We need a vacuum interrupter for our on-load tap changer, about 20,000 a year. It breaks 1,250 A at 1.14 kV, 50 Hz, while a resistor bridges the taps. Closed, it must carry 10 kA for 4 s. Open, it must hold 21 kV for a minute and a 40 kV impulse. Keep the resistance at or below 60 micro-ohms, and the outside creepage at 45 mm or more. It works in transformer oil or air and has to last 300,000 operations without opening it up.

It must fit a space 80 mm across and 175 mm long in any position, and weigh no more than 1.5 kg, with at most 0.6 kg moving. Our drive opens it 3 mm, give or take 1, at up to 0.5 m/s, and can hold 160 N. Our spring adds 250 ± 50 N when closed. A loose unit must keep itself closed with at least 40 N, even after 3 mm of contact wear. A fitter must be able to read that wear limit by eye.

At the fixed end there's an 8 mm busbar with a 21 mm hole, held by an M20 x 2.5 nut at 30 N m at most. At the moving end, our insulating rod screws in with M10 x 1.5, up to 18 mm deep. The fitter has a 21 mm spanner to hold the terminal. Leave 20 mm of terminal free for the flexible lead; we'll make its clamp to suit. People are rough with these: expect a 100 N sideways push on the moving terminal, someone pulling it fully out by hand, and 20 N m on the rod with nobody holding the terminal. None of that may spoil the vacuum.

The designer's answer:

**1. What the duty asks for**

The unit breaks only load current. The 10 kA passes through closed contacts, so the arc needs no magnetic steering. Plain butt contacts will do; slotted contacts that drive the arc round would add machining for a duty the brief doesn't have.

Four mechanical cases set the sizes:
- 300 N from the host's spring, closed.
- 160 N available to hold it open, at gaps up to 4 mm.
- 100 N sideways at the moving terminal.
- 20 N m of twist on the moving terminal.

**2. One ceramic tube, with its shield on the fixed side**

The contacts sit in an alumina tube 72 mm across and 50 mm long, with a metal cap at each end. The length gives 50 mm of creepage against the 45 asked. The 60 mm bore leaves a 6 mm wall.

Metal vapour must not coat the ceramic. One option is two shorter tubes with a floating shield clamped between them, but that means four metallised ends instead of two, and another joint in the vacuum wall. I stand the shield on the fixed stem, inside the bottle, where it seals nothing. The price is that the shield is live, so it needs clearance from the moving side: 3.9 mm, against a nominal contact gap of 3.

**3. Joining steel to ceramic**

The caps are 304L stainless. A nickel-iron-cobalt alloy would match alumina's expansion, but it is magnetic and would heat up around a 1,250 A conductor. Stainless shrinks more: 68 mm x (18 - 8) x 10⁻⁶ x 800 K = 0.54 mm on the diameter after brazing. A soft copper ring between cap and ceramic yields to take this up. Its lip centres in the ceramic and its socket centres the cap, so caps and tube need no centring jig.

**4. The bellows sets the forces**

A sliding seal would leak over 300,000 operations, so a 316L bellows closes the moving end. Its bore is open to the surroundings, so outside pressure pushes the contacts shut.

At 38.5 mm outside and 29.5 inside, the mean diameter is 34: 908 mm² x 0.101 N/mm² = 92 N. I estimate the spring rate at 14 N/mm. That leaves 92 - 3 x 14 = 50 N after full wear, and needs 92 + 4 x 14 = 148 N at the widest gap. With the same rate, the size has little room to move:
- A 30 mm mean diameter would leave 30 N when worn, which is too little.
- A 40 mm mean diameter would need 183 N to hold open, which is too much.

A drawn cup, 42 mm across and 22 high, keeps arc droplets off the lower folds.

**5. Current path**

Both stems are oxygen-free copper. The moving stem is 23 mm across, with two flats for the 21 mm spanner. Its thinnest section, round the M10 thread, is 324 mm²: 3.9 A/mm² at rated current. At 10 kA for 4 s it warms by about 20 K, from J²ρt/c with J = 31 A/mm².

The fixed stem bears on the busbar with a 40 mm collar. About 860 mm² of that face touches, or 1.5 A/mm². The stud is 36 mm long: 8 for the busbar and 18 for a standard nut leave 10 for a washer and projecting thread.

The contacts are copper-chromium, 40 mm across and 5 thick. The socket in the back is 1.3 deep, so even if one contact took all 3 mm of wear, 0.7 would remain over it.

**6. Guiding the stem and stopping the twist**

The guide is glass-filled nylon, which needs no grease, though its glass can score soft copper. It can't go through a brazing furnace, so it is fitted afterwards, in a sunk well in the upper cap, under a stainless retainer.

The stem's 23.9 mm journal runs in a 24 mm bore over about 37 mm, or 34 when the contacts are worn, so it tilts at most 0.1/34, or 0.17 degrees. A plain round bore would leave the bellows to take all 20 N m, and I estimate that it yields at about 16. So two keys in the bore run in keyways in the stem, and four lugs on the guide sit in notches in the retainer. The free play is about 0.27 degrees each way.

The guide also has to let oil out of the bellows. At 0.5 m/s the net displaced area is 908 - 449 = 459 mm². Through six 3 mm ports (42 mm²) the oil runs at 5.4 m/s.

A shoulder on the stem meets the guide's end at 5 mm of travel, 1 beyond the widest working gap. This protects the bellows when somebody pulls the terminal.

**7. Reading the wear**

A spot mark on one flat sinks as the contacts erode. After 3 mm its top edge is level with the guide's face. The retainer's 36 mm hole keeps it in view.

**Making 20,000 a year**

- **Ceramic tube:** pressed isostatically, fired, ends and seats ground, ends metallised. It wants an even wall and chamfered edges.
- **Seal rings:** turned from tube in one chucking, so lip and socket run true.
- **Caps, retainer and shields:** drawn from 0.6 to 1 mm sheet, then pierced and trimmed. Corners need radii, and holes come after drawing.
- **Stems:** heads upset from rod, then turned. This saves cutting a 60 or 38 mm head from solid copper. Flats and keyways are milled.
- **Contacts:** powder pressed, sintered in vacuum and turned.
- **Bellows:** hydroformed from thin tube, with plain cuffs at both ends.
- **Guide:** injection moulded with draft; the bore is then broached straight and to size.
- **Bought:** a 20 x 6 x 0.3 mm getter strip, to bind gas set free later.

**Assembly**

1. Braze the moving side: stem, contact, bellows shield, bellows and upper cap, with a foil that melts higher than the final one.
2. Spot-weld the getter into the lower cap. Put the fixed stem through from inside, then add main shield and contact.
3. Stack lower ring, ceramic and upper ring. Lower in the moving side and lay on the cap a 1 kg weight, with a bush that guides the stem.
4. Pump down, bake and braze shut in the vacuum furnace.
5. Nickel-plate the moving terminal.
6. Slide on the guide, press the retainer down on it, and laser-tack it midway between the lugs.
7. Condition the gap at high voltage; measure resistance and forces.

**Check against the brief**

- **Space, 80 x 175 mm:** met; 72 across, 150 long closed and 155 at the stop.
- **Mass, 1.5 kg:** met; volumes add up to about 1.25 kg, and I declare 1.34.
- **Moving mass, 0.6 kg:** met; about 0.45 kg.
- **Creepage, 45 mm:** met; 50.
- **Busbar, rod, spanner and lead:** the fit is met; 27.9 mm of terminal stands clear when new, 24.9 when worn. The nut's 30 N m puts about 31 MPa of tension, plus twist, into a stud left soft by brazing; that is to be tested.
- **Contact force, up to 300 N:** met; with the bellows' push it is under 400 N, below 2 MPa in the stems.
- **Self-closing, 40 N:** 50 N when worn, or about 46 with the moving end hanging down, on the estimated spring rate; to be tested. That is at sea level: thinner air takes off about 1 N per 100 m of altitude, so above some 500 m it would miss, and the bellows must be softer.
- **Holding open, 160 N:** 148 N at 4 mm; up to 4 N of bellows preload and the moving weight can bring it near 157. To be tested, with little margin. Each metre of oil over the unit adds about 8 N, so deeper than about 0.4 m it misses; a softer bellows would help here too. The buyer has yet to give the depth.
- **Resistance, 60 micro-ohms:** to be tested. The copper accounts for about 4; the contact spots decide the rest.
- **Breaking 1,250 A, and 10 kA for 4 s:** the copper stays cool; arc breaking and contact welding are to be tested. First, the force with which the current's peak parts the contacts has to be worked out, against the 250 N or so that may be left when worn.
- **21 kV and 40 kV impulse:** to be tested. The average field is 13 kV/mm at a 3 mm gap but 20 at 2 mm, the weakest setting. In air, the 50 mm outside must hold the same voltages.
- **300,000 operations:** to be tested, mainly on the bellows, but also for scoring of the stem. Whether 3 mm of contact lasts for that many breaks at 1,250 A is still to be calculated.
- **Oil or air:** not shown yet; the nylon guide's fit and strength need checking in hot oil and damp air.
- **Wear readable by eye:** met, with the contacts closed.
- **Pulled out by hand:** the stop limits the bellows to 5 mm of shortening; its strength is to be tested.
- **100 N sideways:** to be tested on the thin caps.
- **20 N m unheld:** to be tested. I estimate that the bellows still takes 12 N m of the 16 it can bear. The brief has nobody holding the terminal, so a spanner can't be counted on; if the bellows yields, the keys and lugs need less play.

design.py (build123d, millimetres) builds the pieces and their assembly, and ends with product, the parts list, where each made piece names the folder of its shop programs. Its other words: bodies: what moves as one, the first standing still; joins: how the copies of a body hold; joints: a tree, each at 0 in the pose drawn; stops: copies that meet at the end of a range; springs: their two ends; order: each copy with the way it comes from, and how far; show: about six seconds of the product at work; stands: false if it is held, hung or bolted down; mounted: what a wall, door or bench holds; part_of: the larger machine; carries: the load of its use; yearly: how many are made in a year; spec: the ratings, loads, sizes and flows of such a product; tools: tool points with their payload; fills: oil, gas, sand, potting or vacuum in a vessel, not drawn.

FILE: design.py
"""Vacuum interrupter, 1.14 kV 1250 A, for an on-load tap changer."""
from math import radians, tan

from build123d import *


LENGTH = 150
GAP = 3  # rated contact gap
TRAVEL = 5  # to the over-travel stop, 1 beyond the widest gap that is allowed
WEAR = 3  # erosion allowed on both contacts together
BRAZE_PLAY = 0.2  # on the diameter of a brazed seat
PLAY = 0.1  # journal in guide, lugs in retainer, retainer in well
KEY_PLAY = 0.06  # with the lugs' play, the stem can turn 0.3 degrees each way; the bellows bears 0.5

# Envelope and seal rings
ENVELOPE_D, ENVELOPE_L, ENVELOPE_CHAMFER = 72, 50, 0.5
ENVELOPE_BORE, SEAT_D, SEAT_DEPTH = 60, 60.8, 2.5  # a ground seat in each end
RING_D, RING_H, RING_R = 71.5, 1.6, 0.8
RING_T, LIP_T, LIP_H = 0.8, 0.8, 2  # the web under the cap's rim; the lip in the envelope's seat
LIP_PLAY = 0.6  # closes to 0.07 at brazing heat, as copper grows more than alumina

# Caps and guide retainer
CAP_D, CAP_H, CAP_R = 68, 12.5, 2.4
WELL_DEPTH, NECK_L = 9, 3  # the sunk middle of the moving-end cap, and its neck for the bellows
RETAINER_D, RETAINER_HOLE, RETAINER_PROUD, RETAINER_R = 50, 36, 6.5, 2
CAP_T, FIXED_CAP_T = 0.8, 1  # sheet of moving-end cap and retainer; of the cap that the bottle stands on
RIM_CLEAR = 0.5  # under the retainer's rim, so that it always bears on the guide
NOTCH_W, NOTCH_H, NOTCH_R = 6, 4.5, 0.5  # four in that rim, for the guide's lugs

# Fixed terminal: stud M20 x 2.5 (ISO 261), for a busbar with a 21 hole and a nut tightened to 30 N m at most
STUD_D, STUD_PITCH, STUD_L, STUD_CHAMFER = 20, 2.5, 36, 1.6
THREAD_L = 32  # it runs out inside the busbar
COLLAR_D, COLLAR_PROUD = 40, 3  # the busbar's seat; its friction holds the stem while the nut is tightened
FLANGE_D, FLANGE_T = 60, 4  # carries the main shield, and backs the cap's thin floor against a push from the side

# Moving terminal: M10 x 1.5 (ISO 261) for the drive rod; a 21 spanner holds the flats while it is tightened
STEM_D, STEM_FLATS, EDGE = 23, 21, 0.4
TAP_D, TAP_PITCH, TAP_SINK = 10, 1.5, 10.6
TAP_DEPTH, DRILL_DEPTH = 18, 23
DOT_D, DOT_ANGLE = 2.5, 120
JOURNAL_SUNK, KEY_W = 2, 4  # the journal begins under the guide's face; each flat runs on in it as a keyway

# Contacts and the stems' heads
CONTACT_D, CONTACT_T, CONTACT_R, BACK_R = 40, 5, 2, 0.5
HEAD_D, MOVING_HEAD_T = 38, 8
SPIGOT_D, SPIGOT_H, SOCKET_DEPTH = 12, 1.2, 1.3

# Bellows and shields
BELLOWS_D, BELLOWS_BORE, BELLOWS_L = 38.5, 29.5, 34
THIN_T, THIN_R = 0.6, 1.8  # sheet and outside corner radius of the shields
HOOD_D, HOOD_H = 42, 22  # bellows shield; its rim stays beyond the main shield's, in a weak field
SHIELD_D, SHIELD_H, CURL_R = 51, 40, 1.5
GETTER_ARC, GETTER_W, GETTER_T, GETTER_UP = 35, 6, 0.3, 4  # a strip 20 long

# Guide
GUIDE_BORE = 24
PORTS, PORT_D, PORT_CIRCLE = 6, 3, 32  # they vent the bellows
GUIDE_W, GUIDE_R, GUIDE_L, GUIDE_T, ROOT_R = 39.5, 12, 41, 2, 0.5
RIBS, RIB_T, SKIRT_T, LUG_L = 6, 1.6, 2, 3
SLEEVE_D, LEAD_IN = 26, 8  # the sleeve's end; oil or air leaves the bellows between the sleeve and the cap's neck
DRAFT, SLEEVE_DRAFT = 1, 0.6

# Sizes that follow
JOURNAL_D = GUIDE_BORE - PLAY
SHOULDER_D = BELLOWS_BORE - BRAZE_PLAY  # of the moving stem and the cap's neck, which centre the bellows
NECK_BORE = SHOULDER_D - 2 * CAP_T
LIP_D = SEAT_D - LIP_PLAY
FIXED_CAP_Z = STUD_L + COLLAR_PROUD
FLOOR_Z = FIXED_CAP_Z + FIXED_CAP_T
SHIELD_Z = FLOOR_Z + FLANGE_T
ENVELOPE_Z = FIXED_CAP_Z + CAP_H + RING_T
MOVING_CAP_Z = ENVELOPE_Z + ENVELOPE_L + RING_T
WELL_Z = MOVING_CAP_Z + CAP_H - WELL_DEPTH
RETAINER_Z = MOVING_CAP_Z + CAP_H + RETAINER_PROUD
GUIDE_Z = RETAINER_Z - CAP_T
BELLOWS_Z = WELL_Z - CAP_T - BELLOWS_L
HOOD_Z = BELLOWS_Z - THIN_T
STEM_Z = HOOD_Z - MOVING_HEAD_T
FIXED_STEM_L = STEM_Z - 2 * CONTACT_T
STEM_L = LENGTH - STEM_Z
SHOULDER_H = GUIDE_Z - GUIDE_L - TRAVEL - STEM_Z
JOURNAL_H = GUIDE_Z - JOURNAL_SUNK - STEM_Z
KEYWAY_H = SHOULDER_H + KEY_W / 2 + PLAY  # to the middle of its round end
DOT_DEPTH = DOT_D / 2 / tan(radians(DOT_ANGLE / 2))
DOT_H = GUIDE_Z + WEAR - DOT_D / 2 - STEM_Z  # the mark has sunk into the guide when the contacts are worn out
RETAINER_H = RETAINER_PROUD + WELL_DEPTH - (CAP_R - CAP_T) - RIM_CLEAR
SKIRT_H = RETAINER_H - CAP_T
LUG_H = NOTCH_H - NOTCH_R
RIB_H = GUIDE_Z - WELL_Z

UP = (Align.CENTER, Align.CENTER, Align.MIN)


def section(*corners):
    """A half section through the axis, from corners (r, z); a third number rounds the corner."""
    with BuildSketch() as half:
        Polygon(*[corner[:2] for corner in corners], align=None)
        for r, z, *radius in corners:
            if radius:
                fillet(half.vertices().sort_by_distance((r, z, 0))[0], *radius)
    return Plane.XZ * half.sketch


def keyed_bore(stock=0):
    """The guide's bore, broached straight from end to end. Its two keys pass over the stem's flats into the keyways."""
    with BuildSketch() as outline:
        Circle(GUIDE_BORE / 2 - stock)
        with GridLocations(0, STEM_FLATS + PLAY + KEY_W, 1, 2):
            Rectangle(KEY_W - KEY_PLAY + 2 * stock, KEY_W + 2 * stock, mode=Mode.SUBTRACT)
    return outline.sketch


def lead_in():
    """The cone in the sleeve's end that finds the journal, and bevels the keys."""
    with BuildPart() as part:
        with Locations((0, 0, GUIDE_L - LEAD_IN)):
            Cone(STEM_FLATS / 2, GUIDE_BORE / 2 + EDGE, LEAD_IN, align=UP)
    return part.part


def cup(d, height, t, radius, hole):
    """A drawn cup that stands on its pierced floor."""
    with BuildPart() as part:
        Cylinder(d / 2, height, align=UP)
        fillet(part.faces().sort_by(Axis.Z)[0].edges(), radius)
        offset(amount=-t, openings=part.faces().sort_by(Axis.Z)[-1])
        Hole(hole / 2)
    return part.part


def make_envelope():
    with BuildPart() as part:
        Cylinder(ENVELOPE_D / 2, ENVELOPE_L, align=UP)
        Hole(ENVELOPE_BORE / 2)
        with Locations((0, 0, 0), (0, 0, ENVELOPE_L - SEAT_DEPTH)):
            Cylinder(SEAT_D / 2, SEAT_DEPTH, align=UP, mode=Mode.SUBTRACT)
        rims = part.edges().filter_by(GeomType.CIRCLE).group_by(Axis.Z)
        chamfer(rims[0] + rims[-1], ENVELOPE_CHAMFER)
    return part.part


def make_seal_ring():
    """Soft copper between ceramic and steel: it yields as they cool from the braze. Its lip and its socket centre the cap on the envelope."""
    r, socket, lip = RING_D / 2, (CAP_D + BRAZE_PLAY) / 2, LIP_D / 2
    with BuildPart() as part:
        revolve(section((lip - LIP_T, -LIP_H), (lip, -LIP_H), (lip, 0), (r, 0), (r, RING_H, RING_R), (socket, RING_H), (socket, RING_T),
                        (lip - LIP_T, RING_T)), Axis.Z)
    return part.part


def make_fixed_cap():
    return cup(CAP_D, CAP_H, FIXED_CAP_T, CAP_R, COLLAR_D + BRAZE_PLAY)


def make_moving_cap():
    """Stands on its rim. The well seats guide and retainer; the bellows' cuff is brazed round the neck."""
    r, well, neck, top, t = CAP_D / 2, (RETAINER_D + PLAY) / 2, NECK_BORE / 2, CAP_H, CAP_T
    floor, inside = top - WELL_DEPTH, CAP_R - t
    with BuildPart() as part:
        revolve(section((r, 0), (r, top, CAP_R), (well, top, CAP_R), (well, floor, inside), (neck, floor, 2 * t),
                        (neck, floor - t - NECK_L), (neck + t, floor - t - NECK_L), (neck + t, floor - t, t),
                        (well + t, floor - t, CAP_R), (well + t, top - t, inside), (r - t, top - t, inside), (r - t, 0)), Axis.Z)
    return part.part


def make_guide_retainer():
    """Lies on its face. The notches in its rim hold the guide against turning."""
    with BuildPart() as part:
        add(cup(RETAINER_D, RETAINER_H, CAP_T, RETAINER_R, RETAINER_HOLE))
        with BuildSketch(Plane.XZ, Plane.YZ):
            with Locations((0, RETAINER_H)):
                RectangleRounded(NOTCH_W, 2 * NOTCH_H, NOTCH_R)
        extrude(amount=RETAINER_D, both=True, mode=Mode.SUBTRACT)
    return part.part


def make_bellows_shield():
    return cup(HOOD_D, HOOD_H, THIN_T, THIN_R, SHOULDER_D + BRAZE_PLAY)


def make_main_shield():
    """Stands on the fixed stem's flange. Its rim is rolled out and down, so that no cut edge faces the moving side."""
    with BuildPart() as part:
        add(cup(SHIELD_D, SHIELD_H - CURL_R, THIN_T, THIN_R, HEAD_D + BRAZE_PLAY))
        with BuildSketch(Plane.XZ):
            with Locations((SHIELD_D / 2 - THIN_T + CURL_R, SHIELD_H - CURL_R)):
                Circle(CURL_R)
                Circle(CURL_R - THIN_T, mode=Mode.SUBTRACT)
                Rectangle(2 * CURL_R, CURL_R, align=(Align.CENTER, Align.MAX), mode=Mode.SUBTRACT)
        revolve(axis=Axis.Z)
    return part.part


def make_bellows():
    with BuildPart() as part:
        Cylinder(BELLOWS_D / 2, BELLOWS_L, align=UP)
        Hole(BELLOWS_BORE / 2)
        fillet(part.faces().sort_by(Axis.Z)[-1].inner_wires()[0].edges(), CAP_T)
    return part.part


def make_contact():
    """A butt contact, lying on its back."""
    with BuildPart() as part:
        Cylinder(CONTACT_D / 2, CONTACT_T, align=UP)
        fillet(part.faces().sort_by(Axis.Z)[-1].edges(), CONTACT_R)
        fillet(part.faces().sort_by(Axis.Z)[0].edges(), BACK_R)
        Cylinder((SPIGOT_D + BRAZE_PLAY) / 2, SOCKET_DEPTH, align=UP, mode=Mode.SUBTRACT)
    return part.part


def make_fixed_stem():
    stud, collar, flange, head, spigot, top = STUD_D / 2, COLLAR_D / 2, FLANGE_D / 2, HEAD_D / 2, SPIGOT_D / 2, FIXED_STEM_L
    with BuildPart() as part:
        revolve(section((0, 0), (stud - STUD_CHAMFER, 0), (stud, STUD_CHAMFER), (stud, STUD_L, EDGE), (collar - EDGE, STUD_L),
                        (collar, STUD_L + EDGE), (collar, FLOOR_Z), (flange, FLOOR_Z), (flange, SHIELD_Z), (head, SHIELD_Z),
                        (head, top), (spigot, top), (spigot, top + SPIGOT_H), (0, top + SPIGOT_H)), Axis.Z)
    return part.part


def make_moving_stem():
    """Stands on the seat of its contact."""
    stem, journal, shoulder, head, spigot = STEM_D / 2, JOURNAL_D / 2, SHOULDER_D / 2, HEAD_D / 2, SPIGOT_D / 2
    with BuildPart() as part:
        revolve(section((0, -SPIGOT_H), (spigot, -SPIGOT_H), (spigot, 0), (head, 0), (head, MOVING_HEAD_T), (shoulder, MOVING_HEAD_T),
                        (shoulder, SHOULDER_H), (journal, SHOULDER_H), (journal, JOURNAL_H - (journal - stem)), (stem, JOURNAL_H),
                        (stem, STEM_L - EDGE), (stem - EDGE, STEM_L), (0, STEM_L)), Axis.Z)
        with BuildSketch(Plane.XZ.offset(STEM_FLATS / 2)):  # flat and keyway
            with Locations((0, JOURNAL_H)):
                Rectangle(STEM_D, STEM_L, align=(Align.CENTER, Align.MIN))
                SlotCenterToCenter(2 * (JOURNAL_H - KEYWAY_H), KEY_W, rotation=90)
        front = extrude(amount=KEY_W, mode=Mode.SUBTRACT)
        mirror(front, Plane.XZ, mode=Mode.SUBTRACT)
        with BuildSketch(Plane.YZ):  # chamfers at the ends of the flats
            with Locations((-STEM_FLATS / 2, STEM_L), (STEM_FLATS / 2, STEM_L)):
                RegularPolygon(EDGE, 4)
        extrude(amount=stem, both=True, mode=Mode.SUBTRACT)
        with Locations((0, 0, STEM_L)):
            CounterSinkHole(TAP_D / 2, TAP_SINK / 2, TAP_DEPTH, 90)
            Hole((TAP_D - TAP_PITCH) / 2, DRILL_DEPTH)
        with Locations(Plane((0, -STEM_FLATS / 2, DOT_H), z_dir=(0, 1, 0))):
            Cone(DOT_D / 2, 0, DOT_DEPTH, align=UP, mode=Mode.SUBTRACT)
    return part.part


def make_guide():
    """Lies on its face, which the retainer holds. The ribs stand in the cap's well, and the sleeve reaches into the bellows.
    The skirt's corners carry the lugs; its sides stand 5 back from the retainer's tacks."""
    with BuildPart() as part:
        with BuildSketch() as plate:
            RectangleRounded(GUIDE_W, GUIDE_W, GUIDE_R, rotation=45)
        extrude(amount=SKIRT_H, taper=-DRAFT)
        with BuildSketch(Plane.XY.offset(GUIDE_T)):
            offset(plate.sketch, -SKIRT_T)
        extrude(amount=SKIRT_H, taper=-DRAFT, mode=Mode.SUBTRACT)
        Cone(SLEEVE_D / 2 + GUIDE_L * tan(radians(SLEEVE_DRAFT)), SLEEVE_D / 2, GUIDE_L, align=UP)
        with BuildSketch():  # ribs
            with PolarLocations(0, RIBS):
                Rectangle(GUIDE_W, RIB_T, align=(Align.MIN, Align.CENTER))
            add(offset(plate.sketch, -ROOT_R, mode=Mode.PRIVATE), mode=Mode.INTERSECT)
        extrude(amount=RIB_H, taper=DRAFT)
        pockets = part.faces().filter_by(Plane.XY).group_by(Axis.Z)[1]
        fillet(pockets.edges() + part.edges(Select.NEW).filter_by_position(Axis.Z, GUIDE_T + 1, SKIRT_H - 1), ROOT_R)
        with BuildSketch(Plane.XY.offset(SKIRT_H)):  # lugs
            with PolarLocations(RETAINER_D / 2, 4):
                Rectangle(LUG_L, NOTCH_W - PLAY, align=(Align.MAX, Align.CENTER))
            Circle(RETAINER_D / 2 - PLAY, mode=Mode.INTERSECT)
        extrude(amount=-LUG_H, taper=DRAFT)
        extrude(keyed_bore(), GUIDE_L, mode=Mode.SUBTRACT)
        add(lead_in(), mode=Mode.SUBTRACT)
        with PolarLocations(PORT_CIRCLE / 2, PORTS, start_angle=90):
            Hole(PORT_D / 2)
    return part.part


def make_getter():
    """A strip that lies along the wall of the fixed-end cap."""
    r = CAP_D / 2 - FIXED_CAP_T
    with BuildPart() as part:
        revolve(section((r - GETTER_T, 0), (r, 0), (r, GETTER_W), (r - GETTER_T, GETTER_W)), Axis.Z, GETTER_ARC)
    return part.part


if __name__ == "__main__":
    ring, contact, over = make_seal_ring(), make_contact(), (180, 0, 0)
    assembly = Compound(children=[
        Location((0, 0, 0)) * make_fixed_stem(),  # Fixed stem-1
        Location((0, 0, FIXED_CAP_Z)) * make_fixed_cap(),  # Fixed end cap-1
        Location((0, 0, FIXED_CAP_Z + GETTER_UP)) * make_getter(),  # Getter-1
        Location((0, 0, FIXED_STEM_L)) * contact,  # Contact-1
        Location((0, 0, SHIELD_Z)) * make_main_shield(),  # Main shield-1
        Location((0, 0, ENVELOPE_Z), over) * ring,  # Seal ring-1
        Location((0, 0, ENVELOPE_Z)) * make_envelope(),  # Envelope-1
        Location((0, 0, ENVELOPE_Z + ENVELOPE_L)) * ring,  # Seal ring-2
        Location((0, 0, STEM_Z), over) * contact,  # Contact-2
        Location((0, 0, STEM_Z)) * make_moving_stem(),  # Moving stem-1
        Location((0, 0, HOOD_Z)) * make_bellows_shield(),  # Bellows shield-1
        Location((0, 0, BELLOWS_Z)) * make_bellows(),  # Bellows-1
        Location((0, 0, MOVING_CAP_Z)) * make_moving_cap(),  # Moving end cap-1
        Location((0, 0, GUIDE_Z), over) * make_guide(),  # Guide-1
        Location((0, 0, RETAINER_Z), over) * make_guide_retainer(),  # Guide retainer-1
    ])

ABOVE, BELOW = [0, 0, 1], [0, 0, -1]
product = {
    "name": "Vacuum interrupter 1.14 kV 1250 A for an on-load tap changer",
    "yearly": 20000,
    "part_of": "on-load tap changer",
    "stands": False,
    "mounted": ["Fixed stem-1"],
    "pieces": {
        "Envelope": {"folder": "envelope", "material": "ceramic Al2O3", "finish": "white ceramic"},
        "Seal ring": {"folder": "seal_ring", "material": "copper OFHC", "finish": "copper"},
        "Fixed end cap": {"folder": "fixed_cap", "material": "stainless steel 304L", "finish": "polished stainless steel"},
        "Moving end cap": {"folder": "moving_cap", "material": "stainless steel 304L", "finish": "polished stainless steel"},
        "Guide retainer": {"folder": "guide_retainer", "material": "stainless steel 304L", "finish": "polished stainless steel"},
        "Main shield": {"folder": "main_shield", "material": "stainless steel 304L", "finish": "stainless steel"},
        "Bellows shield": {"folder": "bellows_shield", "material": "stainless steel 304L", "finish": "stainless steel"},
        "Bellows": {"folder": "bellows", "material": "stainless steel 316L", "finish": "stainless steel"},
        "Fixed stem": {"folder": "fixed_stem", "material": "copper OFHC", "finish": "copper"},
        "Moving stem": {"folder": "moving_stem", "material": "copper OFHC", "finish": "nickel"},
        "Contact": {"folder": "contact", "material": "copper-chromium contact", "finish": "copper"},
        "Guide": {"folder": "guide", "material": "PA6-GF30 V0", "finish": "black plastic"},
        "Getter": {"bought": "getter strip 20 x 6 x 0.3, zirconium alloy on nickel", "material": "nickel alloy 200", "finish": "nickel", "grams": 0.3},
    },
    "bodies": {"bottle": ["Fixed stem-1"], "moving": ["Moving stem-1", "Contact-2", "Bellows shield-1"]},
    "joins": [
        # silver-copper-palladium foil, which wets bare stainless; it melts into the joints and is no piece
        # the second firing seals the bottle; its foil is crimped, so that gas is pumped out until it melts
        # the stack centres itself; a 1 kg weight lies on the upper cap, and its bush stands in for the guide
        ["Contact-1", "Fixed stem-1", "braze"],
        ["Fixed stem-1", "Fixed end cap-1", "braze"],
        ["Main shield-1", "Fixed stem-1", "braze"],
        ["Fixed end cap-1", "Seal ring-1", "braze"],
        ["Seal ring-1", "Envelope-1", "braze"],
        ["Envelope-1", "Seal ring-2", "braze"],
        ["Seal ring-2", "Moving end cap-1", "braze"],
        # the moving side is brazed in a first firing, with a foil that melts higher
        ["Bellows-1", "Moving end cap-1", "braze"],
        ["Bellows shield-1", "Moving stem-1", "braze"],
        ["Contact-2", "Moving stem-1", "braze"],
        ["Getter-1", "Fixed end cap-1", "weld"],  # resistance spot welds, before the firing
        # the retainer takes its angle from the guide's lugs, so the bellows stays untwisted; it is pressed on the guide while it is tacked
        ["Guide retainer-1", "Moving end cap-1", "weld"],  # four pulsed laser tacks, 5 long, midway between the lugs
    ],
    # the tap changer pulls it open by 2 to 4 and holds it there; only handling reaches the stop beyond
    "joints": [{"name": "open", "type": "slide", "on": "bottle", "moves": "moving", "at": [0, 0, GUIDE_Z], "axis": ABOVE, "range": [0, TRAVEL]}],
    "stops": [
        {"joint": "open", "at": 0, "between": ["Contact-2", "Contact-1"]},
        {"joint": "open", "at": TRAVEL, "between": ["Moving stem-1", "Guide-1"]},
    ],
    "springs": [{"copy": "Bellows-1", "from": ["moving", [0, 0, BELLOWS_Z]], "to": ["bottle", [0, 0, BELLOWS_Z + BELLOWS_L]]}],
    "fills": [{"in": "Envelope-1", "of": "vacuum", "litres": 0.12}],
    "carries": [{"on": ["Moving stem-1"], "newtons": 300}],  # the tap changer's contact spring
    "order": [
        {"group": "moving side", "steps": [
            {"put": ["Moving stem-1"]},
            {"put": ["Contact-2"], "from": BELOW, "travel": 10},
            {"put": ["Bellows shield-1"], "from": ABOVE, "travel": STEM_L},
            {"put": ["Bellows-1"], "from": ABOVE, "travel": STEM_L},
            {"put": ["Moving end cap-1"], "from": ABOVE, "travel": STEM_L},
        ]},
        {"put": ["Fixed end cap-1"]},
        {"put": ["Getter-1"], "from": ABOVE, "travel": 20},
        {"put": ["Fixed stem-1"], "from": ABOVE, "travel": 60},
        {"put": ["Main shield-1"], "from": ABOVE, "travel": 20},
        {"put": ["Contact-1"], "from": ABOVE, "travel": 35},
        {"put": ["Seal ring-1"], "from": ABOVE, "travel": 45},
        {"put": ["Envelope-1"], "from": ABOVE, "travel": 45},
        {"put": ["Seal ring-2"], "from": ABOVE, "travel": 10},
        {"put": ["@moving side"], "from": ABOVE, "travel": 50},
        {"put": ["Guide-1"], "from": ABOVE, "travel": 75},
        {"put": ["Guide retainer-1"], "from": ABOVE, "travel": 45},
    ],
    "show": [
        {"move": {"open": GAP}, "seconds": 1.5},
        {"move": {"open": 0}, "seconds": 1.5},
        {"move": {"open": GAP}, "seconds": 1.5},
        {"move": {"open": 0}, "seconds": 1.5},
    ],
    "spec": {
        "volts": 1140, "amps": 1250, "hz": 50, "ka": 10, "bil_kv": 40, "watts_lost": 94, "grams": 1340,
        "size": [ENVELOPE_D, ENVELOPE_D, LENGTH],
        "mates": [["Fixed stem-1", "M20"], ["Moving stem-1", "M10"]],
        "loads": [
            {"on": "Moving stem-1", "newtons": 160, "way": ABOVE},  # the drive holds it open
            {"on": "Moving stem-1", "newtons": 100, "way": [1, 0, 0], "at": [0, 0, LENGTH]},  # a fitter leans on it
        ],
        "swap": {"pull": ABOVE, "grip": "Envelope-1", "live": False, "tools": True},
    },
}
